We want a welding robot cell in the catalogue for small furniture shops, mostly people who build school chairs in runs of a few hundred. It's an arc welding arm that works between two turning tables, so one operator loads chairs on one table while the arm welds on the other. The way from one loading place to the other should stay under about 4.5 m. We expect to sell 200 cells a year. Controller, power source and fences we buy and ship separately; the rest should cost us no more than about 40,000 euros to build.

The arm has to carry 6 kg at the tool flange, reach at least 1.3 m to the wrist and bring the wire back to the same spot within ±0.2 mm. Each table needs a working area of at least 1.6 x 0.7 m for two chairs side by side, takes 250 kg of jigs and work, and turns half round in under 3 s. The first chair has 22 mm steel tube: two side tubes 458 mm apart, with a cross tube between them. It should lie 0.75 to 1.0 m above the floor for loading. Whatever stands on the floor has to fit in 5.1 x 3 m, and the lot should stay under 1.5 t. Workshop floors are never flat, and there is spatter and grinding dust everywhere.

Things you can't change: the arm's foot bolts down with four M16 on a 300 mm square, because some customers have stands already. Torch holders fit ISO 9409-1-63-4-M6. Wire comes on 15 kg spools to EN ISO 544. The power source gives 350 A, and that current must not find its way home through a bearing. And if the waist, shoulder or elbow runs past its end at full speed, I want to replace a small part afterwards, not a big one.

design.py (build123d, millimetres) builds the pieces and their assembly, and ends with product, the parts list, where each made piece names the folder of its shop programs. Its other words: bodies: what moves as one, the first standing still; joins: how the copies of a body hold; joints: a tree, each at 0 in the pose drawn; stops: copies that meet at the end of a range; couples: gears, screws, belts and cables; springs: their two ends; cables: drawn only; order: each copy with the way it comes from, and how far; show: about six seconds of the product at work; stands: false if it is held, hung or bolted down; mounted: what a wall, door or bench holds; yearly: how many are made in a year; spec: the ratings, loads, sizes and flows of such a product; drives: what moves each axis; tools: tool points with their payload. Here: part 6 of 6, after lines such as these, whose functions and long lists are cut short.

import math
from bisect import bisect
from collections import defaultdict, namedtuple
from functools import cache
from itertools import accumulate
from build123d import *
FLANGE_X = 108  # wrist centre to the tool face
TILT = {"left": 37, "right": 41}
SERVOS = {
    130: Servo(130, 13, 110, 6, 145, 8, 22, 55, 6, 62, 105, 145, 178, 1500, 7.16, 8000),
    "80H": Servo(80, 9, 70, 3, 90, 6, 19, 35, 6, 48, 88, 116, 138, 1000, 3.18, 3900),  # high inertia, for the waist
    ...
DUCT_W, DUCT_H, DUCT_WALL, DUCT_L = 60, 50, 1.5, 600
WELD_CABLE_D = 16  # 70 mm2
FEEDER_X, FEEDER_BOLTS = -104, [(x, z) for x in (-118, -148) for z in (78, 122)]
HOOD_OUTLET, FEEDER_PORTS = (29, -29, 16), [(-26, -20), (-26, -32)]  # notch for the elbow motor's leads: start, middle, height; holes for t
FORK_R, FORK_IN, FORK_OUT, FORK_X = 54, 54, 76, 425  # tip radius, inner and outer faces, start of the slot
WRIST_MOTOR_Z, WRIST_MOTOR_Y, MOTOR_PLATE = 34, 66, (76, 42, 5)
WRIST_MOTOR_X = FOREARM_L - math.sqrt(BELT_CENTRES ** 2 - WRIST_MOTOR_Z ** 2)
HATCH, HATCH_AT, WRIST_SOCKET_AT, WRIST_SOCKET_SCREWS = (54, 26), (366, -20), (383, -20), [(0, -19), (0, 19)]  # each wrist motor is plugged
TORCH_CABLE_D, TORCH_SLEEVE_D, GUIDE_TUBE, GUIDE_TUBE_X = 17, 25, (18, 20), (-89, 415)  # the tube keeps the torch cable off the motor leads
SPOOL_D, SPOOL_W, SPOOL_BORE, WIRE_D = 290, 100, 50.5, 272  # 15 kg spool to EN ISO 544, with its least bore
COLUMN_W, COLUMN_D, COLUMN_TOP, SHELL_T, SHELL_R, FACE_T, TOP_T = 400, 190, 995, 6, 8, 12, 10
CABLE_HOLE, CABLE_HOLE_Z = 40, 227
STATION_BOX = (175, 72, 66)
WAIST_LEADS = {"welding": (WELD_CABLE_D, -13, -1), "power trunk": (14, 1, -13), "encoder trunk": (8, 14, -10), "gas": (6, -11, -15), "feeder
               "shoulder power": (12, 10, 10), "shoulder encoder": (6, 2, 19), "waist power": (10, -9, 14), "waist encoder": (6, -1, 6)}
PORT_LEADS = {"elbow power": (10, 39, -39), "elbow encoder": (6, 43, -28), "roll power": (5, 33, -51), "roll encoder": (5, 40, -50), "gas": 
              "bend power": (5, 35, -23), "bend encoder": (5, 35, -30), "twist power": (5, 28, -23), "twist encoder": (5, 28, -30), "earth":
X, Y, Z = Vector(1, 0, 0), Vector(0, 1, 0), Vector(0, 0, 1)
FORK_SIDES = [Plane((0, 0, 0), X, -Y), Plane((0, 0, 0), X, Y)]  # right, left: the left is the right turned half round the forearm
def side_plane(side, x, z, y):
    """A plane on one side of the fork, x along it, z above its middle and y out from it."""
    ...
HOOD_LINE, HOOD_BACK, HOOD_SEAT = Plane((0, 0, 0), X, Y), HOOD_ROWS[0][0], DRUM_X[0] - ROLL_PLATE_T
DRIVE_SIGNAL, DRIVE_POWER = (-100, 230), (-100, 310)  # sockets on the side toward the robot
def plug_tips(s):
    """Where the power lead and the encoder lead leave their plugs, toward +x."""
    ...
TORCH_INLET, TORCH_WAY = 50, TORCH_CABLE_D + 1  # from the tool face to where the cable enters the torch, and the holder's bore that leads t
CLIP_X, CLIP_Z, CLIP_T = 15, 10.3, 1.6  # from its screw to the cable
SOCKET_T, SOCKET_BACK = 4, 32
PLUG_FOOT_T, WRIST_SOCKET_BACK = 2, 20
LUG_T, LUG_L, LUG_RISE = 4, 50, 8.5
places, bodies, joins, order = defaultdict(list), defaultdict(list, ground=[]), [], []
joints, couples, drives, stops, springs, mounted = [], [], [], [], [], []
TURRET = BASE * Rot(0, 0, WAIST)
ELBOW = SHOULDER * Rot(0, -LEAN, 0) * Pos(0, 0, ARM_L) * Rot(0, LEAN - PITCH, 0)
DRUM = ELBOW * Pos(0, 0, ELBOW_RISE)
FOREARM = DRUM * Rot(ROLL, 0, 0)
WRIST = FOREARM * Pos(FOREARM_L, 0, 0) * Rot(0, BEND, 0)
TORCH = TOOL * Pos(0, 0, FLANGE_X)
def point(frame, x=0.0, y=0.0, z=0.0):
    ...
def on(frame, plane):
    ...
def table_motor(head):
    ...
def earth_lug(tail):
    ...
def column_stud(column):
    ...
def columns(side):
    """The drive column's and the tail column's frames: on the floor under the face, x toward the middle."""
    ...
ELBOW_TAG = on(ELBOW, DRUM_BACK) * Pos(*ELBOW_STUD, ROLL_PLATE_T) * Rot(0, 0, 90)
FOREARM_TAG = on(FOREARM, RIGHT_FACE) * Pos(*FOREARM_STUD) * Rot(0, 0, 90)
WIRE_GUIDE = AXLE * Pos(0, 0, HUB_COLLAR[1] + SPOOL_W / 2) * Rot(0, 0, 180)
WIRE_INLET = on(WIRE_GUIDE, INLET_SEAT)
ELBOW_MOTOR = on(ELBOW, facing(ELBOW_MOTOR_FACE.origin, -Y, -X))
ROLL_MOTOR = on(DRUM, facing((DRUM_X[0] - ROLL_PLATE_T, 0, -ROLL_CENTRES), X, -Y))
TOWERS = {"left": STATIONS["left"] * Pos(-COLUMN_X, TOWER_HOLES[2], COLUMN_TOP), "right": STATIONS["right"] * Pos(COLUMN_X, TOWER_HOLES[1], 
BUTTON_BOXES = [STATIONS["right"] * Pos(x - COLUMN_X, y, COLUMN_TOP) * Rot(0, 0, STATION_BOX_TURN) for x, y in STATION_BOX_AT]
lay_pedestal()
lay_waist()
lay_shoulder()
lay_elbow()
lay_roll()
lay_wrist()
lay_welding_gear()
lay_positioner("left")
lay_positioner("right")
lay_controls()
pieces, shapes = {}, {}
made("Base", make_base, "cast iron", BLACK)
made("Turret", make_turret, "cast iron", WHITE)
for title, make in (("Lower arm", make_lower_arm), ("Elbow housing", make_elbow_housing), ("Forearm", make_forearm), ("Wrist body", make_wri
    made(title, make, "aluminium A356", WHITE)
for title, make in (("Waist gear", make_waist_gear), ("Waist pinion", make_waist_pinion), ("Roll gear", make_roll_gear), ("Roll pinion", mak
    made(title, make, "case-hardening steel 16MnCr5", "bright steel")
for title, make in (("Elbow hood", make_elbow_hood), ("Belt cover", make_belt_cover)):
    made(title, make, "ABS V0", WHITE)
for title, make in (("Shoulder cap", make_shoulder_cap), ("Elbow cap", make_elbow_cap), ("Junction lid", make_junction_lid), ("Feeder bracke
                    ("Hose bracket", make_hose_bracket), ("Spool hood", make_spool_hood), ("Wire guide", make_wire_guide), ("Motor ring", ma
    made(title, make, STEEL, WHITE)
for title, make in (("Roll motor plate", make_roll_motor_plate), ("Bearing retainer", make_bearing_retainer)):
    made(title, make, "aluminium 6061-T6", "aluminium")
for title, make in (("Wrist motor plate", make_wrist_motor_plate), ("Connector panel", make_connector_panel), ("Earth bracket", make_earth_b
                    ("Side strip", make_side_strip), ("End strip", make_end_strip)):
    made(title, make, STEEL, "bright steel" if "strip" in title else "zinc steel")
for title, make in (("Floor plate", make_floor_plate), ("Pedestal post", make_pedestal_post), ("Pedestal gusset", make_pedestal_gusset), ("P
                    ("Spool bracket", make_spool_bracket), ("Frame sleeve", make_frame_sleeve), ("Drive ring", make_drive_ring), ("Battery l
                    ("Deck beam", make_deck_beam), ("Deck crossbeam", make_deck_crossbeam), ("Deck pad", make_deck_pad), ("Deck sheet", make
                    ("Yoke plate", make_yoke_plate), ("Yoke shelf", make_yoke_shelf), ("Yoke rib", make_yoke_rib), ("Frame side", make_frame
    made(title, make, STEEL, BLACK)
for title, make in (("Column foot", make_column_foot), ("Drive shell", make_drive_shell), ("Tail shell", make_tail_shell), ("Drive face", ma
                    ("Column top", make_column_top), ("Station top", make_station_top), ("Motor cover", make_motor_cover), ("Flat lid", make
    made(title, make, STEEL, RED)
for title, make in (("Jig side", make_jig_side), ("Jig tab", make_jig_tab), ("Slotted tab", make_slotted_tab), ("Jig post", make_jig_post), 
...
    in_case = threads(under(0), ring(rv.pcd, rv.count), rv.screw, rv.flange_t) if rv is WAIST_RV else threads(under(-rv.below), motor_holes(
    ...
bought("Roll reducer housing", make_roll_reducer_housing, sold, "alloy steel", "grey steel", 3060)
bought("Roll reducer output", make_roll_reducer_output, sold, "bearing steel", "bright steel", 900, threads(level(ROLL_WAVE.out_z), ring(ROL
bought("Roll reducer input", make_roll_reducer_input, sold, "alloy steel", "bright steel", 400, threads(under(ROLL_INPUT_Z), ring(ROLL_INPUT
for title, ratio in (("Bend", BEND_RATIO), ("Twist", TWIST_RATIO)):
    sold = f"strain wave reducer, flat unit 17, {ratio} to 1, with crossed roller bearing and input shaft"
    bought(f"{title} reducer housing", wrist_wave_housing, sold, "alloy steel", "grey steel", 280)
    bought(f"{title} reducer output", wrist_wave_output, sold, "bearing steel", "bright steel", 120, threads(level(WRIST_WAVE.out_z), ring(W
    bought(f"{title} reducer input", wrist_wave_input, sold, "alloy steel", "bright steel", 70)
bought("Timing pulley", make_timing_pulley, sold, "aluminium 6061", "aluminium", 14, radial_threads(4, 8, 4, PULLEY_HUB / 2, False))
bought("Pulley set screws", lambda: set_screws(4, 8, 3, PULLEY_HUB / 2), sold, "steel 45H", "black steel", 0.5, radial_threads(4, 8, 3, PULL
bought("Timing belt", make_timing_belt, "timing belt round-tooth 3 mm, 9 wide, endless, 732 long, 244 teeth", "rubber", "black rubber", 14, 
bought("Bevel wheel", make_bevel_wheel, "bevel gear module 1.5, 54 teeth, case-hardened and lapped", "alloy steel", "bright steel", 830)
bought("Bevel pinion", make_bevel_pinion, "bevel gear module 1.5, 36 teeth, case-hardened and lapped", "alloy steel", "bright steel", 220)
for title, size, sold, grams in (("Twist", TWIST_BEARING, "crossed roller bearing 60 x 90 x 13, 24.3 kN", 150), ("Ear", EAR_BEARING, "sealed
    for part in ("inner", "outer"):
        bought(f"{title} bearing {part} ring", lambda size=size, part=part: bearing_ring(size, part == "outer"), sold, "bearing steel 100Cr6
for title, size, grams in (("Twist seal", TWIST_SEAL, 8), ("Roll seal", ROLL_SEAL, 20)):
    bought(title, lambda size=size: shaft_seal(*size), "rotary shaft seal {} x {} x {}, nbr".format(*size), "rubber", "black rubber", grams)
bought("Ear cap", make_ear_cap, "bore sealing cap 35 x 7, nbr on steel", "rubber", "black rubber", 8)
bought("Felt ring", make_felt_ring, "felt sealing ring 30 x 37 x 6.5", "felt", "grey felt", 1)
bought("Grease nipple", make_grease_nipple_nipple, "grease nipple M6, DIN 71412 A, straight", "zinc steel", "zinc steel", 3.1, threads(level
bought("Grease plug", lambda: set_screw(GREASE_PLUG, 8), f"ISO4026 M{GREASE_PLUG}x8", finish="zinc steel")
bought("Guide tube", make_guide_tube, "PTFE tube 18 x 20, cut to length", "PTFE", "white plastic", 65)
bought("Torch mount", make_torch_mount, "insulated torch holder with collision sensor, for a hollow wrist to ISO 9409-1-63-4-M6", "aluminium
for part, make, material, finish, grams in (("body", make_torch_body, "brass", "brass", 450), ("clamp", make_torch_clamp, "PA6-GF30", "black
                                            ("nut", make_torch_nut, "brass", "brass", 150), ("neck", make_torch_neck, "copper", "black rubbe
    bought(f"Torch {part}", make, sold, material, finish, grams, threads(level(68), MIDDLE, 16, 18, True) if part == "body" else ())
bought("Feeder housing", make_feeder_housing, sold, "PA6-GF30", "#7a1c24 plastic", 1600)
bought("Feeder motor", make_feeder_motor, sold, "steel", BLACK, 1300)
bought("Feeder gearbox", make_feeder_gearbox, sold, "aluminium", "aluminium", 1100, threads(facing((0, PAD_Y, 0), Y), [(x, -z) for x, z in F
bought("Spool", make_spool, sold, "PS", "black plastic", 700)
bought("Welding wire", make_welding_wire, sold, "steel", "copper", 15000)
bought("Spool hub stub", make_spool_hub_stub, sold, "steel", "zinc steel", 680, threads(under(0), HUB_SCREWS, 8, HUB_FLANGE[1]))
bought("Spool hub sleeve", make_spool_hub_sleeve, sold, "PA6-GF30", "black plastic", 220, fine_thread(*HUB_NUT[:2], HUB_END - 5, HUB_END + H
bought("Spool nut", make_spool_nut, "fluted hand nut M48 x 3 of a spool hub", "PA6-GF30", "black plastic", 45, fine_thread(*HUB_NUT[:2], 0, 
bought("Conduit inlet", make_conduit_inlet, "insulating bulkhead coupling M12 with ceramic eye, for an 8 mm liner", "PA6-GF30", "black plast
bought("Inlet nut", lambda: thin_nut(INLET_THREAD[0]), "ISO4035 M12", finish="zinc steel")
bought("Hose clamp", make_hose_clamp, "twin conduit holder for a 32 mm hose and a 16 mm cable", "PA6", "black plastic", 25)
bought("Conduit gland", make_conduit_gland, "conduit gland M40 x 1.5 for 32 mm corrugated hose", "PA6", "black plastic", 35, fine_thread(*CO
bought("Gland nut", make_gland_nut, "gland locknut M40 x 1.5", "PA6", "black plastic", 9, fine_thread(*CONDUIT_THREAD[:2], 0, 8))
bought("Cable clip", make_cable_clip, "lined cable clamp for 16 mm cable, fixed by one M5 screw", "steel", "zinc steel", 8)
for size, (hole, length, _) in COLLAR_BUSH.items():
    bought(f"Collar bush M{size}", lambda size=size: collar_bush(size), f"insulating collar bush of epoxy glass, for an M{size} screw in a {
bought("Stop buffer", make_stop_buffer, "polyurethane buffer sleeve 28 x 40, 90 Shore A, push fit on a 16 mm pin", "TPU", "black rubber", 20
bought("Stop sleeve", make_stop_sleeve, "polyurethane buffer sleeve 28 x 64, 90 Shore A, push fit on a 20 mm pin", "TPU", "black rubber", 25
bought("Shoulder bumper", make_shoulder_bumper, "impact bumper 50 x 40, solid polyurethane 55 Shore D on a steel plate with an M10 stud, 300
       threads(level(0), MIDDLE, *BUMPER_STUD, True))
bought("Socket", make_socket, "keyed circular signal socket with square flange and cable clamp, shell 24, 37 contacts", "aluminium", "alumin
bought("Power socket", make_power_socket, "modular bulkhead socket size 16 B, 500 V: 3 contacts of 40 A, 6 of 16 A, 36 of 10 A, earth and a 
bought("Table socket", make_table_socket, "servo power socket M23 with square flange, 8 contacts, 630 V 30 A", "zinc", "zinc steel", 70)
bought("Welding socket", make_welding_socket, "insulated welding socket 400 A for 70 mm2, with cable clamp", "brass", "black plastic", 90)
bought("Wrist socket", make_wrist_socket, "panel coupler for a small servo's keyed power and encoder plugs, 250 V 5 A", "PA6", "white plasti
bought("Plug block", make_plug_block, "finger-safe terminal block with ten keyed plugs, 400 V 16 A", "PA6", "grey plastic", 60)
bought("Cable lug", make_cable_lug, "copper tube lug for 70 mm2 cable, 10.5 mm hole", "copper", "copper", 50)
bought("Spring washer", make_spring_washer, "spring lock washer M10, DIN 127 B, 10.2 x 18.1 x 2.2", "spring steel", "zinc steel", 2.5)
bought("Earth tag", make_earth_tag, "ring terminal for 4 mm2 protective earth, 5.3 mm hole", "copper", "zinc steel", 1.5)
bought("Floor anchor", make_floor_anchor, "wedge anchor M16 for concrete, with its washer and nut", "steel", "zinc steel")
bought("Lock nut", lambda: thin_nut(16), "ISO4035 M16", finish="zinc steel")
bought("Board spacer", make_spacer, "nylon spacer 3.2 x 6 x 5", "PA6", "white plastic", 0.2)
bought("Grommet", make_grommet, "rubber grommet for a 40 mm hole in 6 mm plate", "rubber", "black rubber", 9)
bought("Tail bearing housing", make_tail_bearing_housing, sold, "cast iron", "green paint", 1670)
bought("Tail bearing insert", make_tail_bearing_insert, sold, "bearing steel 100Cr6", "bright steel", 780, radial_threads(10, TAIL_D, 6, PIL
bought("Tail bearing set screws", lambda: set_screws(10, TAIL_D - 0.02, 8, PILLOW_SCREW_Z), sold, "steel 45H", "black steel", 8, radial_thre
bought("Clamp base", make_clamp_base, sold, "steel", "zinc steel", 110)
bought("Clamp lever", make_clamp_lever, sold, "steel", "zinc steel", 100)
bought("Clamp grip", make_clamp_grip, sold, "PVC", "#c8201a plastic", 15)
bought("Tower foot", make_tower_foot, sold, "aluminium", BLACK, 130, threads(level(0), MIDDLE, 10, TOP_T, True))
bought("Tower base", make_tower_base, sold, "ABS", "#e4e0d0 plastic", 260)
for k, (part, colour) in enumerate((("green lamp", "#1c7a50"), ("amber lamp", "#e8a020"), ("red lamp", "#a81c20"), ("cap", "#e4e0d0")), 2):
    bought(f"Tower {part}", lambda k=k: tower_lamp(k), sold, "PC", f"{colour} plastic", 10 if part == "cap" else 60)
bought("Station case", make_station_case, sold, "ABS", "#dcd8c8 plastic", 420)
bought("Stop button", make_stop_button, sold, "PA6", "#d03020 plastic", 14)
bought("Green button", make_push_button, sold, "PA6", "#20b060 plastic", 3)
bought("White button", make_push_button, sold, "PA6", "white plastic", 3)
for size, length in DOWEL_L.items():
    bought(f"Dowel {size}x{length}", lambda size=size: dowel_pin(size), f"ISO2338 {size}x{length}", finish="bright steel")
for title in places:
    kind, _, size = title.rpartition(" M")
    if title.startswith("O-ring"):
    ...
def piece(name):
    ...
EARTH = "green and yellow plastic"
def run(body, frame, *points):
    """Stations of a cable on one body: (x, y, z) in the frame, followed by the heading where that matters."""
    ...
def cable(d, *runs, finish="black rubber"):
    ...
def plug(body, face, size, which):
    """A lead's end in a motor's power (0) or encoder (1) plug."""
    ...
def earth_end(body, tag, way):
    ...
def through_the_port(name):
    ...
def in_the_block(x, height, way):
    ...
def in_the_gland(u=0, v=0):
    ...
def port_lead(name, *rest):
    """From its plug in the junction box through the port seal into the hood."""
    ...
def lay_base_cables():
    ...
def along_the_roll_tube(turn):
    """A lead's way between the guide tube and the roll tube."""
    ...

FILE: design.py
def lay_arm_cables():
    cable(WAIST_LEADS["power trunk"][0], in_the_gland(-3, -2), in_the_block(65, 22, Y))
    cable(WAIST_LEADS["encoder trunk"][0], in_the_gland(3, 8), in_the_block(69, 38, Y))
    cable(WAIST_LEADS["feeder"][0], in_the_gland(-5, 9), in_the_block(60, 40, Y))
    feeder = [run("elbow", DRUM, (-20, y - 8, z - 4, (-1, 0.3, 0.1)), (HOOD_BACK + 6, y, z, -X), (FEEDER_X, y, z, -X)) for y, z in FEEDER_PORTS]
    cable(PORT_LEADS["gas"][0], in_the_gland(-11, 5), through_the_port("gas"), feeder[0])
    port_lead("feeder", feeder[1])
    for which, (name, x, z) in enumerate((("elbow power", 39, -30), ("elbow encoder", 46, -25))):
        across = run("elbow", DRUM, (x, -24, z, Y), (x, 80, z, Y))
        port_lead(name, across, run("elbow", ELBOW, (-10 + 10 * which, 132 + 10 * which, 130 - 16 * which), (-96, 110 + 28 * which, 44, -Z)), plug("elbow", ELBOW_MOTOR, 80, which))
    port_lead("roll power", run("elbow", DRUM, (16, -56, -58.5, (-1, 0, -0.45))), plug("elbow", ROLL_MOTOR, 60, 0))
    port_lead("roll encoder", run("elbow", DRUM, (-6, -52, -58, (-1, -0.2, -0.2))), plug("elbow", ROLL_MOTOR, 60, 1))
    for name, side, turns, sweep_in in (("bend", FORK_SIDES[0], (205, 180), (29, -43, -20, (-0.2, 1, 0.3))), ("twist", FORK_SIDES[1], (330, 305), (18, -12, -20, (0.3, 1, 0.3)))):
        face, hatch = (on(FOREARM, side_plane(side, *at)) for at in ((WRIST_MOTOR_X, WRIST_MOTOR_Z, WRIST_MOTOR_Y), (*WRIST_SOCKET_AT, FORK_OUT)))
        for lead, turn, v, (_, _, z), across in zip(("power", "encoder"), turns, (-6, 6), plug_tips(SERVOS[40]), ((343, 4, 38, (0.25, -1, 0)), (340, 14, 22, (0.4, -1, 0.7)))):
            d = PORT_LEADS[f"{name} {lead}"][0]
            port_lead(f"{name} {lead}", run("elbow", DRUM, sweep_in), along_the_roll_tube(turn), run("forearm", on(FOREARM, side), (285, v, 24, X), (335, v, 24, X)),
                      run("forearm", hatch, (0, v, -WRIST_SOCKET_BACK, Z)))
            # The motor's own leads lie along its body, so that they pass the window with it; they come out of the hatch and are plugged in from outside.
            cable(d, run("forearm", face, ((SERVOS[40].side + d) / 2, 0, z + 4, Z)), run("forearm", on(FOREARM, side), across),
                  run("forearm", hatch, (-32, v, -18, Z), (-32, v, PLUG_FOOT_T, Z), (-16, v, 18, X), (0, v, PLUG_FOOT_T, -Z)))
    cable(3.5, earth_end("elbow", ELBOW_TAG, -Y), run("elbow", DRUM, (34, -34, 50, -X), (18, -24, 26, -Z)), along_the_roll_tube(155),
          run("forearm", on(FOREARM, FORK_SIDES[0]), (285, 0, 34, X), (325, -8, 36, (1, -0.3, 0.2)), (351, -20, 60, Z), (351, -20, 68, Z), (339, -20, 80, -X)), earth_end("forearm", FOREARM_TAG, Y), finish=EARTH)

    # From the guide tube to the torch's holder the cable is 355 long, only 25 more than the straight way: it lies slantwise in the wrist's bore and starts its bend there.
    # With the wrist straight it bows out by 53 with a radius of 79, and swings round in the open fork as the bend changes sides; at 120 degrees its radius is 56.
    wrist = [*run("forearm", FOREARM, (GUIDE_TUBE_X[1], 0, 0, X), (491, 0, 26, (1, 0, 0.5)), (563, 0, 50, X)), *run("wrist", WRIST, (1, 0, -7, (1, 0, 0.45)))]
    cable(TORCH_CABLE_D, run("elbow", DRUM, (FEEDER_X + 12, 0, 0, X)), wrist, run("wrist", WRIST, (52, 0, 2, X), (FLANGE_X - 3, 0, 0, X)), run("flange", TORCH, (0, 0, TORCH_INLET, Z)))
    cable(TORCH_SLEEVE_D, wrist)  # limp leather, slipped over the torch cable where it is open to spatter
    cable(1, run("turret", WIRE_GUIDE, (0, WIRE_D / 2, 0, X)), run("turret", WIRE_INLET, (0, 0, 10, Z)), finish="copper")
    # The conduit is 1750 long, and its ends are never more than 1280 apart; its loop opens as the arm reaches out.
    loop = [(-445, 320, 555, (-1, 0.2, 0.5)), (-855, 325, 420, (-1, -0.9, -0.4)), (-960, 0, 620, (-0.1, -0.8, 1))]
    cable(8, run("turret", WIRE_INLET, (0, 0, 10, Z)), run("turret", TURRET, *loop), run("elbow", DRUM, (-375, -45, 25, (1, 0.3, -0.3)), (FEEDER_X - 100, 0, 0, X)), finish="grey plastic")


def lay_positioner_cables(side):
    head, tail = columns(side)
    (sx, low), (_, high) = DRIVE_SIGNAL, DRIVE_POWER
    inner = SOCKET_BACK - COLUMN_W / 2
    cable(12, run("ground", head, (sx, inner, high, Y), (sx - 8, -90, 400, Z), (-124, -10, 640)), plug("ground", table_motor(head), 130, 0))
    cable(6, run("ground", head, (sx - 6, inner, low, Y), (sx - 30, -60, 340, Z), (-150, -20, 620), (-172, 0, 680)), plug("ground", table_motor(head), 130, 1))
    cable(3.5, earth_end("ground", column_stud(head), -Y), run("ground", head, (-24, -90, 560, -Z), (-84, -124, 350), (sx + 10, inner, high, -Y)), finish=EARTH)
    wall = -COLUMN_D

    def out_of_the_tail(y):
        return run("ground", tail, (wall + 60, y, CABLE_HOLE_Z + 70, -Z), (wall, y, CABLE_HOLE_Z, -X), (wall - 75, y, 150, -Z), (wall - 115, y + 90, DUCT_H + 8, Y))

    cable(WELD_CABLE_D, run(f"{side} earth shoe", earth_lug(tail), (0, -LUG_L, LUG_RISE, -Y)), run("ground", tail, (-94, -102, 746, (1, -0.2, -0.2))),
          run("ground", column_stud(tail), (CLIP_X, 0, CLIP_Z, -Y)), out_of_the_tail(-5))
    stem = run("ground", TOWERS[side], (0, 0, 0, -Z), (0, 0, -20, -Z))
    if side == "left":
        cable(5, stem, run("ground", tail, (-110, 150, 640, -Z)), out_of_the_tail(8))
    else:
        cable(5, stem, run("ground", head, (-100, -70, 925), (-100, -130, 800, -Z), (sx + 8, -130, 300, -Z), (sx + 8, inner, low, -Y)))


def lay_control_cables():
    tail, gland = columns("right")[1], (-STATION_BOX[0] / 2 - 19, 0, 26, -X)
    cable(7, run("ground", BUTTON_BOXES[0], gland), run("ground", tail, (-216, 56, 978), (-204, 96, 860), (-203, 108, 600), (-204, 140, 320), (-250, 230, 160), (-305, 262, DUCT_H + 4)))
    cable(7, run("ground", BUTTON_BOXES[1], gland), run("ground", tail, (-218, 200, 964), (-208, 284, 815), (-205, 340, 600), (-208, 338, 360), (-222, 310, 140), (-250, 305, DUCT_H + 4)))


# Supply, all from cabinets of their own (left out), which hold the main switch and a breaker or fuse for each rail; the cables end at the sockets on the base and on the drive columns.
#   Motor rail: servo drives in the controller, 200 V three-phase, 4.5 kVA. Peak currents: shoulder and tables 27 A (2.5 mm2), waist and elbow 14 A (1.5 mm2), roll 5 A, bend and twist 3.3 A (0.5 mm2).
#   Earth: a core in each power lead, and a green and yellow wire from the power socket to screws of its own on the panel, the elbow, the forearm and each drive column.
#   Brake rail: 24 V 6 A, one relay output to each brake, in the motor's power lead. Encoder rail: 5 V 2 A from the drives, one serial input each; the battery board's 3.6 V cell
#     keeps the arm's turn counts when it is off, and a cell at each table's drive keeps the table's.
#   Signal rail: 24 V 2 A for the towers' lamps (three outputs each), the buttons (inputs) and the torch's collision sensor (input, in the torch cable and the feeder's lead).
#   Welding rail: the power source, 350 A at 31.5 V, out and back in 70 mm2; 24 V 4 A for the feeder's motor and gas valve.
# Ways: the power socket and the signal socket each feed the waist motor, the shoulder motor and a trunk; the power socket also takes the gas hose and the feeder's lead. These two and the trunks
#   run inside the hose to the junction box, and from its plug block a power and an encoder lead go to each of the elbow, roll, bend and twist motors.
#   The welding socket feeds the wire feeder, whose coaxial torch cable takes current, gas and wire through the forearm.
#   The current returns by the bare seats of jig, frame and yoke to the tail shaft, and by its earth shoe to the power source; each frame is insulated from both its columns.
#   Each table's motor has its power lead on the upper socket of its column and its encoder lead on the lower.
# Stop: the stop buttons' two channels go to a safety relay. It opens the power source's contactor and the feeder's 24 V at once, which ends arc, wire and gas;
#   the drives brake at peak torque, then their contactors open and the brakes fall in.
# Guarding, cable ties and grease are left out
cables = []
lay_base_cables()
lay_arm_cables()
lay_positioner_cables("left")
lay_positioner_cables("right")
lay_control_cables()

AXES = ("waist", "shoulder", "elbow", "roll", "bend", "twist")


def reach(angles, seconds, steady=False, **tables):
    return {"move": {**dict(zip(AXES, angles)), **{f"{side} frame": angle for side, angle in tables.items()}}, "seconds": seconds, "steady": steady}


show = [reach((62, 20, -10, 8, -20, 100), 0.8, left=-TILT["left"], right=-TILT["right"]),
        reach((62, 67, -13, 8, -36, 100), 0.6), reach((72, 70.5, -18, 6, -29, 135), 0.5, True), reach((81, 74.5, -23, 6, -26, 170), 0.5, True),
        reach((81, 20, -10, 6, -20, 170), 0.5), reach((-23, 20, -10, 11, -20, 170), 0.8, right=-115),
        reach((-23, 68.5, -15.5, 11, -32, 170), 0.6, right=-170), reach((-32, 70.5, -18, 12, -29, 135), 0.5, True, right=-218), reach((-41, 73, -21, 13, -29, 100), 0.5, True, right=-266),
        reach((-41, 20, -10, 13, -20, 100), 0.5, right=-312), reach((0, 0, 0, 0, 0, 0), 0.6, left=0, right=-360)]


if __name__ == "__main__":
    assembly = Compound(children=[
        places["Floor plate"][0] * piece("Floor plate"),  # Floor plate-1
        places["Pedestal post"][0] * piece("Pedestal post"),  # Pedestal post-1
        *[place * piece("Pedestal gusset") for place in places["Pedestal gusset"]],  # Pedestal gusset
        places["Pedestal top"][0] * piece("Pedestal top"),  # Pedestal top-1
        *[place * piece("Dowel 10x24") for place in places["Dowel 10x24"]],  # Dowel 10x24
        *[place * piece("Alignment shim") for place in places["Alignment shim"]],  # Alignment shim
        *[place * piece("Lock nut") for place in places["Lock nut"]],  # Lock nut
        *[place * piece("Levelling bolt M16x35") for place in places["Levelling bolt M16x35"]],  # Levelling bolt M16x35
        *[place * piece("Floor anchor") for place in places["Floor anchor"]],  # Floor anchor
        places["Turret"][0] * piece("Turret"),  # Turret-1
        places["Waist reducer case"][0] * piece("Waist reducer case"),  # Waist reducer case-1
        places["Waist reducer carrier"][0] * piece("Waist reducer carrier"),  # Waist reducer carrier-1
        places["Waist reducer input"][0] * piece("Waist reducer input"),  # Waist reducer input-1
        *[place * piece("O-ring 55") for place in places["O-ring 55"]],  # O-ring 55
        *[place * piece("Dowel 8x20") for place in places["Dowel 8x20"]],  # Dowel 8x20
        places["Waist gear"][0] * piece("Waist gear"),  # Waist gear-1
        *[place * piece("Screw M4x20") for place in places["Screw M4x20"]],  # Screw M4x20
        places["O-ring 134"][0] * piece("O-ring 134"),  # O-ring 134-1
        *[place * piece("Screw M12x60") for place in places["Screw M12x60"]],  # Screw M12x60
        places["Waist tube"][0] * piece("Waist tube"),  # Waist tube-1
        places["Base"][0] * piece("Base"),  # Base-1
        *[place * piece("Screw M10x35") for place in places["Screw M10x35"]],  # Screw M10x35
        *[place * piece("Screw M16x40") for place in places["Screw M16x40"]],  # Screw M16x40
        places["Stop pin"][0] * piece("Stop pin"),  # Stop pin-1
        places["Stop sleeve"][0] * piece("Stop sleeve"),  # Stop sleeve-1
        places["Elbow stop pin"][0] * piece("Elbow stop pin"),  # Elbow stop pin-1
        places["Stop buffer"][0] * piece("Stop buffer"),  # Stop buffer-1
        *[place * piece("Grease nipple") for place in places["Grease nipple"]],  # Grease nipple
        *[place * piece("Grease plug") for place in places["Grease plug"]],  # Grease plug
        places["Cable bung"][0] * piece("Cable bung"),  # Cable bung-1
        places["Connector panel"][0] * piece("Connector panel"),  # Connector panel-1
        *[place * piece("Socket") for place in places["Socket"]],  # Socket
        *[place * piece("Screw M4x8") for place in places["Screw M4x8"]],  # Screw M4x8
        places["Power socket"][0] * piece("Power socket"),  # Power socket-1
        places["Welding socket"][0] * piece("Welding socket"),  # Welding socket-1
        *[place * piece("Earth tag") for place in places["Earth tag"]],  # Earth tag
        places["Screw M5x6"][0] * piece("Screw M5x6"),  # Screw M5x6-1
        *[place * piece("Screw M5x12") for place in places["Screw M5x12"]],  # Screw M5x12
        places["Battery lid"][0] * piece("Battery lid"),  # Battery lid-1
        *[place * piece("Board spacer") for place in places["Board spacer"]],  # Board spacer
        places["Battery board"][0] * piece("Battery board"),  # Battery board-1
        *[place * piece("Screw M3x10") for place in places["Screw M3x10"]],  # Screw M3x10
        *[place * piece("Button screw M4x10") for place in places["Button screw M4x10"]],  # Button screw M4x10
        places["Servo 80H stator"][0] * piece("Servo 80H stator"),  # Servo 80H stator-1
        places["Servo 80H rotor"][0] * piece("Servo 80H rotor"),  # Servo 80H rotor-1
        places["Servo 80H brake"][0] * piece("Servo 80H brake"),  # Servo 80H brake-1
        places["Servo 80H encoder"][0] * piece("Servo 80H encoder"),  # Servo 80H encoder-1
        places["Waist pinion"][0] * piece("Waist pinion"),  # Waist pinion-1
        *[place * piece("Set screw M5x6") for place in places["Set screw M5x6"]],  # Set screw M5x6
        *[place * piece("O-ring 70") for place in places["O-ring 70"]],  # O-ring 70
        *[place * piece("Screw M6x18") for place in places["Screw M6x18"]],  # Screw M6x18
        places["O-ring 160"][0] * piece("O-ring 160"),  # O-ring 160-1
        places["Motor ring"][0] * piece("Motor ring"),  # Motor ring-1
        *[place * piece("Screw M8x25") for place in places["Screw M8x25"]],  # Screw M8x25
        *[place * piece("Servo 130 stator") for place in places["Servo 130 stator"]],  # Servo 130 stator
        *[place * piece("Servo 130 rotor") for place in places["Servo 130 rotor"]],  # Servo 130 rotor
        *[place * piece("Servo 130 brake") for place in places["Servo 130 brake"]],  # Servo 130 brake
        *[place * piece("Servo 130 encoder") for place in places["Servo 130 encoder"]],  # Servo 130 encoder
        places["Shoulder reducer case"][0] * piece("Shoulder reducer case"),  # Shoulder reducer case-1
        places["Shoulder reducer carrier"][0] * piece("Shoulder reducer carrier"),  # Shoulder reducer carrier-1
        places["O-ring 157"][0] * piece("O-ring 157"),  # O-ring 157-1
        *[place * piece("Screw M8x35") for place in places["Screw M8x35"]],  # Screw M8x35
        *[place * piece("O-ring 110") for place in places["O-ring 110"]],  # O-ring 110
        places["Shoulder reducer input"][0] * piece("Shoulder reducer input"),  # Shoulder reducer input-1
        places["Screw M8x65"][0] * piece("Screw M8x65"),  # Screw M8x65-1
        *[place * piece("Hose clamp") for place in places["Hose clamp"]],  # Hose clamp
        *[place * piece("Screw M5x18") for place in places["Screw M5x18"]],  # Screw M5x18
        *[place * piece("Shoulder bumper") for place in places["Shoulder bumper"]],  # Shoulder bumper
        places["Lower arm"][0] * piece("Lower arm"),  # Lower arm-1
        *[place * piece("Washer M12") for place in places["Washer M12"]],  # Washer M12
        *[place * piece("Screw M12x40") for place in places["Screw M12x40"]],  # Screw M12x40
        places["Shoulder cap"][0] * piece("Shoulder cap"),  # Shoulder cap-1
        *[place * piece("Hose bracket") for place in places["Hose bracket"]],  # Hose bracket
        places["Elbow housing"][0] * piece("Elbow housing"),  # Elbow housing-1
        places["Servo 80 stator"][0] * piece("Servo 80 stator"),  # Servo 80 stator-1
        places["Servo 80 rotor"][0] * piece("Servo 80 rotor"),  # Servo 80 rotor-1
        places["Servo 80 brake"][0] * piece("Servo 80 brake"),  # Servo 80 brake-1
        places["Servo 80 encoder"][0] * piece("Servo 80 encoder"),  # Servo 80 encoder-1
        places["Elbow reducer case"][0] * piece("Elbow reducer case"),  # Elbow reducer case-1
        places["Elbow reducer carrier"][0] * piece("Elbow reducer carrier"),  # Elbow reducer carrier-1
        *[place * piece("Screw M5x30") for place in places["Screw M5x30"]],  # Screw M5x30
        places["Elbow reducer input"][0] * piece("Elbow reducer input"),  # Elbow reducer input-1
        places["Screw M6x110"][0] * piece("Screw M6x110"),  # Screw M6x110-1
        *[place * piece("Screw M6x20") for place in places["Screw M6x20"]],  # Screw M6x20
        *[place * piece("Washer M10") for place in places["Washer M10"]],  # Washer M10
        places["Elbow cap"][0] * piece("Elbow cap"),  # Elbow cap-1
        places["Roll reducer housing"][0] * piece("Roll reducer housing"),  # Roll reducer housing-1
        places["Roll reducer output"][0] * piece("Roll reducer output"),  # Roll reducer output-1
        places["Roll reducer input"][0] * piece("Roll reducer input"),  # Roll reducer input-1
        places["O-ring 112"][0] * piece("O-ring 112"),  # O-ring 112-1
        *[place * piece("Dowel 6x12") for place in places["Dowel 6x12"]],  # Dowel 6x12
        places["Roll gear"][0] * piece("Roll gear"),  # Roll gear-1
        *[place * piece("Screw M4x35") for place in places["Screw M4x35"]],  # Screw M4x35
        *[place * piece("Screw M5x20") for place in places["Screw M5x20"]],  # Screw M5x20
        places["Roll motor plate"][0] * piece("Roll motor plate"),  # Roll motor plate-1
        places["Roll tube"][0] * piece("Roll tube"),  # Roll tube-1
        *[place * piece("Button screw M4x12") for place in places["Button screw M4x12"]],  # Button screw M4x12
        places["Servo 60 stator"][0] * piece("Servo 60 stator"),  # Servo 60 stator-1
        places["Servo 60 rotor"][0] * piece("Servo 60 rotor"),  # Servo 60 rotor-1
        places["Servo 60 brake"][0] * piece("Servo 60 brake"),  # Servo 60 brake-1
        places["Servo 60 encoder"][0] * piece("Servo 60 encoder"),  # Servo 60 encoder-1
        places["Roll pinion"][0] * piece("Roll pinion"),  # Roll pinion-1
        places["O-ring 50"][0] * piece("O-ring 50"),  # O-ring 50-1
        *[place * piece("Screw M5x14") for place in places["Screw M5x14"]],  # Screw M5x14
        *[place * piece("Screw M5x8") for place in places["Screw M5x8"]],  # Screw M5x8
        places["Elbow hood"][0] * piece("Elbow hood"),  # Elbow hood-1
        *[place * piece("Screw M5x10") for place in places["Screw M5x10"]],  # Screw M5x10
        places["Forearm"][0] * piece("Forearm"),  # Forearm-1
        places["Root flange"][0] * piece("Root flange"),  # Root flange-1
        *[place * piece("Screw M6x25") for place in places["Screw M6x25"]],  # Screw M6x25
        places["Roll seal"][0] * piece("Roll seal"),  # Roll seal-1
        *[place * piece("Washer M5") for place in places["Washer M5"]],  # Washer M5
        *[place * piece("Screw M5x25") for place in places["Screw M5x25"]],  # Screw M5x25
        places["Fork baffle"][0] * piece("Fork baffle"),  # Fork baffle-1
        places["Guide tube"][0] * piece("Guide tube"),  # Guide tube-1
        places["Wrist body"][0] * piece("Wrist body"),  # Wrist body-1
        places["Felt ring"][0] * piece("Felt ring"),  # Felt ring-1
        places["Twist spindle"][0] * piece("Twist spindle"),  # Twist spindle-1
        places["Twist bearing inner ring"][0] * piece("Twist bearing inner ring"),  # Twist bearing inner ring-1
        places["Twist bearing outer ring"][0] * piece("Twist bearing outer ring"),  # Twist bearing outer ring-1
        *[place * piece("Dowel 4x12") for place in places["Dowel 4x12"]],  # Dowel 4x12
        places["Wheel shim"][0] * piece("Wheel shim"),  # Wheel shim-1
        places["Bevel wheel"][0] * piece("Bevel wheel"),  # Bevel wheel-1
        places["Bearing retainer"][0] * piece("Bearing retainer"),  # Bearing retainer-1
        *[place * piece("Screw M4x16") for place in places["Screw M4x16"]],  # Screw M4x16
        places["Twist seal"][0] * piece("Twist seal"),  # Twist seal-1
        places["Bend reducer housing"][0] * piece("Bend reducer housing"),  # Bend reducer housing-1
        places["Bend reducer output"][0] * piece("Bend reducer output"),  # Bend reducer output-1
        places["Bend reducer input"][0] * piece("Bend reducer input"),  # Bend reducer input-1
        *[place * piece("Timing pulley") for place in places["Timing pulley"]],  # Timing pulley
        *[place * piece("Pulley set screws") for place in places["Pulley set screws"]],  # Pulley set screws
        *[place * piece("Screw M3x14") for place in places["Screw M3x14"]],  # Screw M3x14
        *[place * piece("Servo 40 stator") for place in places["Servo 40 stator"]],  # Servo 40 stator
        *[place * piece("Servo 40 rotor") for place in places["Servo 40 rotor"]],  # Servo 40 rotor
        *[place * piece("Servo 40 brake") for place in places["Servo 40 brake"]],  # Servo 40 brake
        *[place * piece("Servo 40 encoder") for place in places["Servo 40 encoder"]],  # Servo 40 encoder
        *[place * piece("Wrist motor plate") for place in places["Wrist motor plate"]],  # Wrist motor plate
        *[place * piece("Screw M4x10") for place in places["Screw M4x10"]],  # Screw M4x10
        *[place * piece("Screw M4x12") for place in places["Screw M4x12"]],  # Screw M4x12
        *[place * piece("Timing belt") for place in places["Timing belt"]],  # Timing belt
        *[place * piece("Wrist socket") for place in places["Wrist socket"]],  # Wrist socket
        *[place * piece("Belt cover") for place in places["Belt cover"]],  # Belt cover
        *[place * piece("Washer M4") for place in places["Washer M4"]],  # Washer M4
        *[place * piece("Screw M4x25") for place in places["Screw M4x25"]],  # Screw M4x25
        places["Ear cap"][0] * piece("Ear cap"),  # Ear cap-1
        places["Twist reducer housing"][0] * piece("Twist reducer housing"),  # Twist reducer housing-1
        places["Twist reducer output"][0] * piece("Twist reducer output"),  # Twist reducer output-1
        places["Twist reducer input"][0] * piece("Twist reducer input"),  # Twist reducer input-1
        places["Bevel pinion"][0] * piece("Bevel pinion"),  # Bevel pinion-1
        places["Ear bearing inner ring"][0] * piece("Ear bearing inner ring"),  # Ear bearing inner ring-1
        places["Ear bearing outer ring"][0] * piece("Ear bearing outer ring"),  # Ear bearing outer ring-1
        places["Pinion shim"][0] * piece("Pinion shim"),  # Pinion shim-1
        places["Junction box"][0] * piece("Junction box"),  # Junction box-1
        places["Port seal"][0] * piece("Port seal"),  # Port seal-1
        places["Plug block"][0] * piece("Plug block"),  # Plug block-1
        *[place * piece("Screw M6x16") for place in places["Screw M6x16"]],  # Screw M6x16
        places["Junction gasket"][0] * piece("Junction gasket"),  # Junction gasket-1
        places["Junction lid"][0] * piece("Junction lid"),  # Junction lid-1
        places["Conduit gland"][0] * piece("Conduit gland"),  # Conduit gland-1
        places["Gland nut"][0] * piece("Gland nut"),  # Gland nut-1
        places["Feeder bracket"][0] * piece("Feeder bracket"),  # Feeder bracket-1
        places["Feeder housing"][0] * piece("Feeder housing"),  # Feeder housing-1
        places["Feeder gearbox"][0] * piece("Feeder gearbox"),  # Feeder gearbox-1
        places["Feeder motor"][0] * piece("Feeder motor"),  # Feeder motor-1
        places["Torch mount"][0] * piece("Torch mount"),  # Torch mount-1
        places["Torch body"][0] * piece("Torch body"),  # Torch body-1
        places["Torch clamp"][0] * piece("Torch clamp"),  # Torch clamp-1
        places["Torch nut"][0] * piece("Torch nut"),  # Torch nut-1
        places["Torch neck"][0] * piece("Torch neck"),  # Torch neck-1
        places["Torch nozzle"][0] * piece("Torch nozzle"),  # Torch nozzle-1
        places["Spool bracket"][0] * piece("Spool bracket"),  # Spool bracket-1
        *[place * piece("Screw M8x20") for place in places["Screw M8x20"]],  # Screw M8x20
        places["Spool hood"][0] * piece("Spool hood"),  # Spool hood-1
        places["Wire guide"][0] * piece("Wire guide"),  # Wire guide-1
        places["Conduit inlet"][0] * piece("Conduit inlet"),  # Conduit inlet-1
        places["Inlet nut"][0] * piece("Inlet nut"),  # Inlet nut-1
        places["Spool hub stub"][0] * piece("Spool hub stub"),  # Spool hub stub-1
        places["Spool hub sleeve"][0] * piece("Spool hub sleeve"),  # Spool hub sleeve-1
        places["Spool"][0] * piece("Spool"),  # Spool-1
        places["Welding wire"][0] * piece("Welding wire"),  # Welding wire-1
        places["Spool nut"][0] * piece("Spool nut"),  # Spool nut-1
        *[place * piece("Deck beam") for place in places["Deck beam"]],  # Deck beam
        *[place * piece("Deck crossbeam") for place in places["Deck crossbeam"]],  # Deck crossbeam
        *[place * piece("Deck pad") for place in places["Deck pad"]],  # Deck pad
        *[place * piece("Deck sheet") for place in places["Deck sheet"]],  # Deck sheet
        *[place * piece("Column foot") for place in places["Column foot"]],  # Column foot
        *[place * piece("Drive shell") for place in places["Drive shell"]],  # Drive shell
        *[place * piece("Drive face") for place in places["Drive face"]],  # Drive face
        *[place * piece("Column top") for place in places["Column top"]],  # Column top
        places["Station top"][0] * piece("Station top"),  # Station top-1
        *[place * piece("Set screw M12x16") for place in places["Set screw M12x16"]],  # Set screw M12x16
        *[place * piece("Screw M12x35") for place in places["Screw M12x35"]],  # Screw M12x35
        *[place * piece("Drive ring") for place in places["Drive ring"]],  # Drive ring
        *[place * piece("Table reducer case") for place in places["Table reducer case"]],  # Table reducer case
        *[place * piece("Table reducer carrier") for place in places["Table reducer carrier"]],  # Table reducer carrier
        *[place * piece("Screw M8x45") for place in places["Screw M8x45"]],  # Screw M8x45
        *[place * piece("Table reducer input") for place in places["Table reducer input"]],  # Table reducer input
        *[place * piece("Motor cover") for place in places["Motor cover"]],  # Motor cover
        *[place * piece("Button screw M6x8") for place in places["Button screw M6x8"]],  # Button screw M6x8
        *[place * piece("Side lid") for place in places["Side lid"]],  # Side lid
        *[place * piece("Table socket") for place in places["Table socket"]],  # Table socket
        *[place * piece("Screw M3x8") for place in places["Screw M3x8"]],  # Screw M3x8
        *[place * piece("Type plate") for place in places["Type plate"]],  # Type plate
        *[place * piece("Button screw M3x6") for place in places["Button screw M3x6"]],  # Button screw M3x6
        *[place * piece("Tail shell") for place in places["Tail shell"]],  # Tail shell
        *[place * piece("Tail face") for place in places["Tail face"]],  # Tail face
        *[place * piece("Bearing pad") for place in places["Bearing pad"]],  # Bearing pad
        *[place * piece("Tail bearing housing") for place in places["Tail bearing housing"]],  # Tail bearing housing
        *[place * piece("Tail bearing insert") for place in places["Tail bearing insert"]],  # Tail bearing insert
        *[place * piece("Tail bearing set screws") for place in places["Tail bearing set screws"]],  # Tail bearing set screws
        *[place * piece("Collar bush M12") for place in places["Collar bush M12"]],  # Collar bush M12
        *[place * piece("Tail shaft") for place in places["Tail shaft"]],  # Tail shaft
        *[place * piece("Earth shoe") for place in places["Earth shoe"]],  # Earth shoe
        *[place * piece("Earth spring") for place in places["Earth spring"]],  # Earth spring
        *[place * piece("Earth bracket") for place in places["Earth bracket"]],  # Earth bracket

        *[place * piece("Shoe guide") for place in places["Shoe guide"]],  # Shoe guide
        *[place * piece("Cable lug") for place in places["Cable lug"]],  # Cable lug
        *[place * piece("Spring washer") for place in places["Spring washer"]],  # Spring washer
        *[place * piece("Screw M10x25") for place in places["Screw M10x25"]],  # Screw M10x25
        *[place * piece("Cable clip") for place in places["Cable clip"]],  # Cable clip
        *[place * piece("Grommet") for place in places["Grommet"]],  # Grommet
        *[place * piece("Flat lid") for place in places["Flat lid"]],  # Flat lid
        *[place * piece("Drive insulator") for place in places["Drive insulator"]],  # Drive insulator
        *[place * piece("Drive faceplate") for place in places["Drive faceplate"]],  # Drive faceplate
        *[place * piece("Collar bush M10") for place in places["Collar bush M10"]],  # Collar bush M10
        *[place * piece("Screw M10x30") for place in places["Screw M10x30"]],  # Screw M10x30
        *[place * piece("Yoke plate") for place in places["Yoke plate"]],  # Yoke plate
        *[place * piece("Yoke shelf") for place in places["Yoke shelf"]],  # Yoke shelf
        *[place * piece("Yoke rib") for place in places["Yoke rib"]],  # Yoke rib
        *[place * piece("Tail faceplate") for place in places["Tail faceplate"]],  # Tail faceplate
        *[place * piece("Frame side") for place in places["Frame side"]],  # Frame side
        *[place * piece("Frame end") for place in places["Frame end"]],  # Frame end
        *[place * piece("Frame sleeve") for place in places["Frame sleeve"]],  # Frame sleeve
        *[place * piece("Side strip") for place in places["Side strip"]],  # Side strip
        *[place * piece("End strip") for place in places["End strip"]],  # End strip
        *[place * piece("Screw M12x80") for place in places["Screw M12x80"]],  # Screw M12x80
        *[place * piece("Jig side") for place in places["Jig side"]],  # Jig side
        *[place * piece("Jig tab") for place in places["Jig tab"]],  # Jig tab
        *[place * piece("Slotted tab") for place in places["Slotted tab"]],  # Slotted tab
        *[place * piece("Jig post") for place in places["Jig post"]],  # Jig post
        *[place * piece("Post saddle") for place in places["Post saddle"]],  # Post saddle
        *[place * piece("Jig brace") for place in places["Jig brace"]],  # Jig brace
        *[place * piece("Jig strap") for place in places["Jig strap"]],  # Jig strap
        *[place * piece("Jig stop") for place in places["Jig stop"]],  # Jig stop
        *[place * piece("Jig rail") for place in places["Jig rail"]],  # Jig rail
        *[place * piece("Jig cradle") for place in places["Jig cradle"]],  # Jig cradle
        *[place * piece("Jig block") for place in places["Jig block"]],  # Jig block
        *[place * piece("Jig seat") for place in places["Jig seat"]],  # Jig seat
        *[place * piece("Clamp riser") for place in places["Clamp riser"]],  # Clamp riser
        *[place * piece("Bolt M10x16") for place in places["Bolt M10x16"]],  # Bolt M10x16
        *[place * piece("Clamp base") for place in places["Clamp base"]],  # Clamp base
        *[place * piece("Clamp lever") for place in places["Clamp lever"]],  # Clamp lever
        *[place * piece("Clamp grip") for place in places["Clamp grip"]],  # Clamp grip
        *[place * piece("Tower foot") for place in places["Tower foot"]],  # Tower foot
        *[place * piece("Tower base") for place in places["Tower base"]],  # Tower base
        *[place * piece("Tower green lamp") for place in places["Tower green lamp"]],  # Tower green lamp
        *[place * piece("Tower amber lamp") for place in places["Tower amber lamp"]],  # Tower amber lamp
        *[place * piece("Tower red lamp") for place in places["Tower red lamp"]],  # Tower red lamp
        *[place * piece("Tower cap") for place in places["Tower cap"]],  # Tower cap
        *[place * piece("Station case") for place in places["Station case"]],  # Station case
        *[place * piece("Stop button") for place in places["Stop button"]],  # Stop button
        *[place * piece("White button") for place in places["White button"]],  # White button
        *[place * piece("Green button") for place in places["Green button"]],  # Green button
        *[place * piece("Cable duct") for place in places["Cable duct"]],  # Cable duct
    ])

product = {
    "name": "Arc welding cell with a six-axis arm and two positioners",
    "yearly": 200,
    "pieces": pieces,
    "bodies": dict(bodies),
    "joins": joins,
    "joints": joints,
    "couples": couples,
    "drives": drives,
    "stops": stops,
    "springs": springs,
    "tools": [{"on": "Twist spindle-1", "at": point(TORCH), "payload_kg": 6}],
    "cables": cables,
    "order": order,
    "show": show,
    "stands": False,
    "mounted": mounted,
    "spec": {"grams": 1330000,
             "mates": [["Base-1", "holes 300"]]},
}
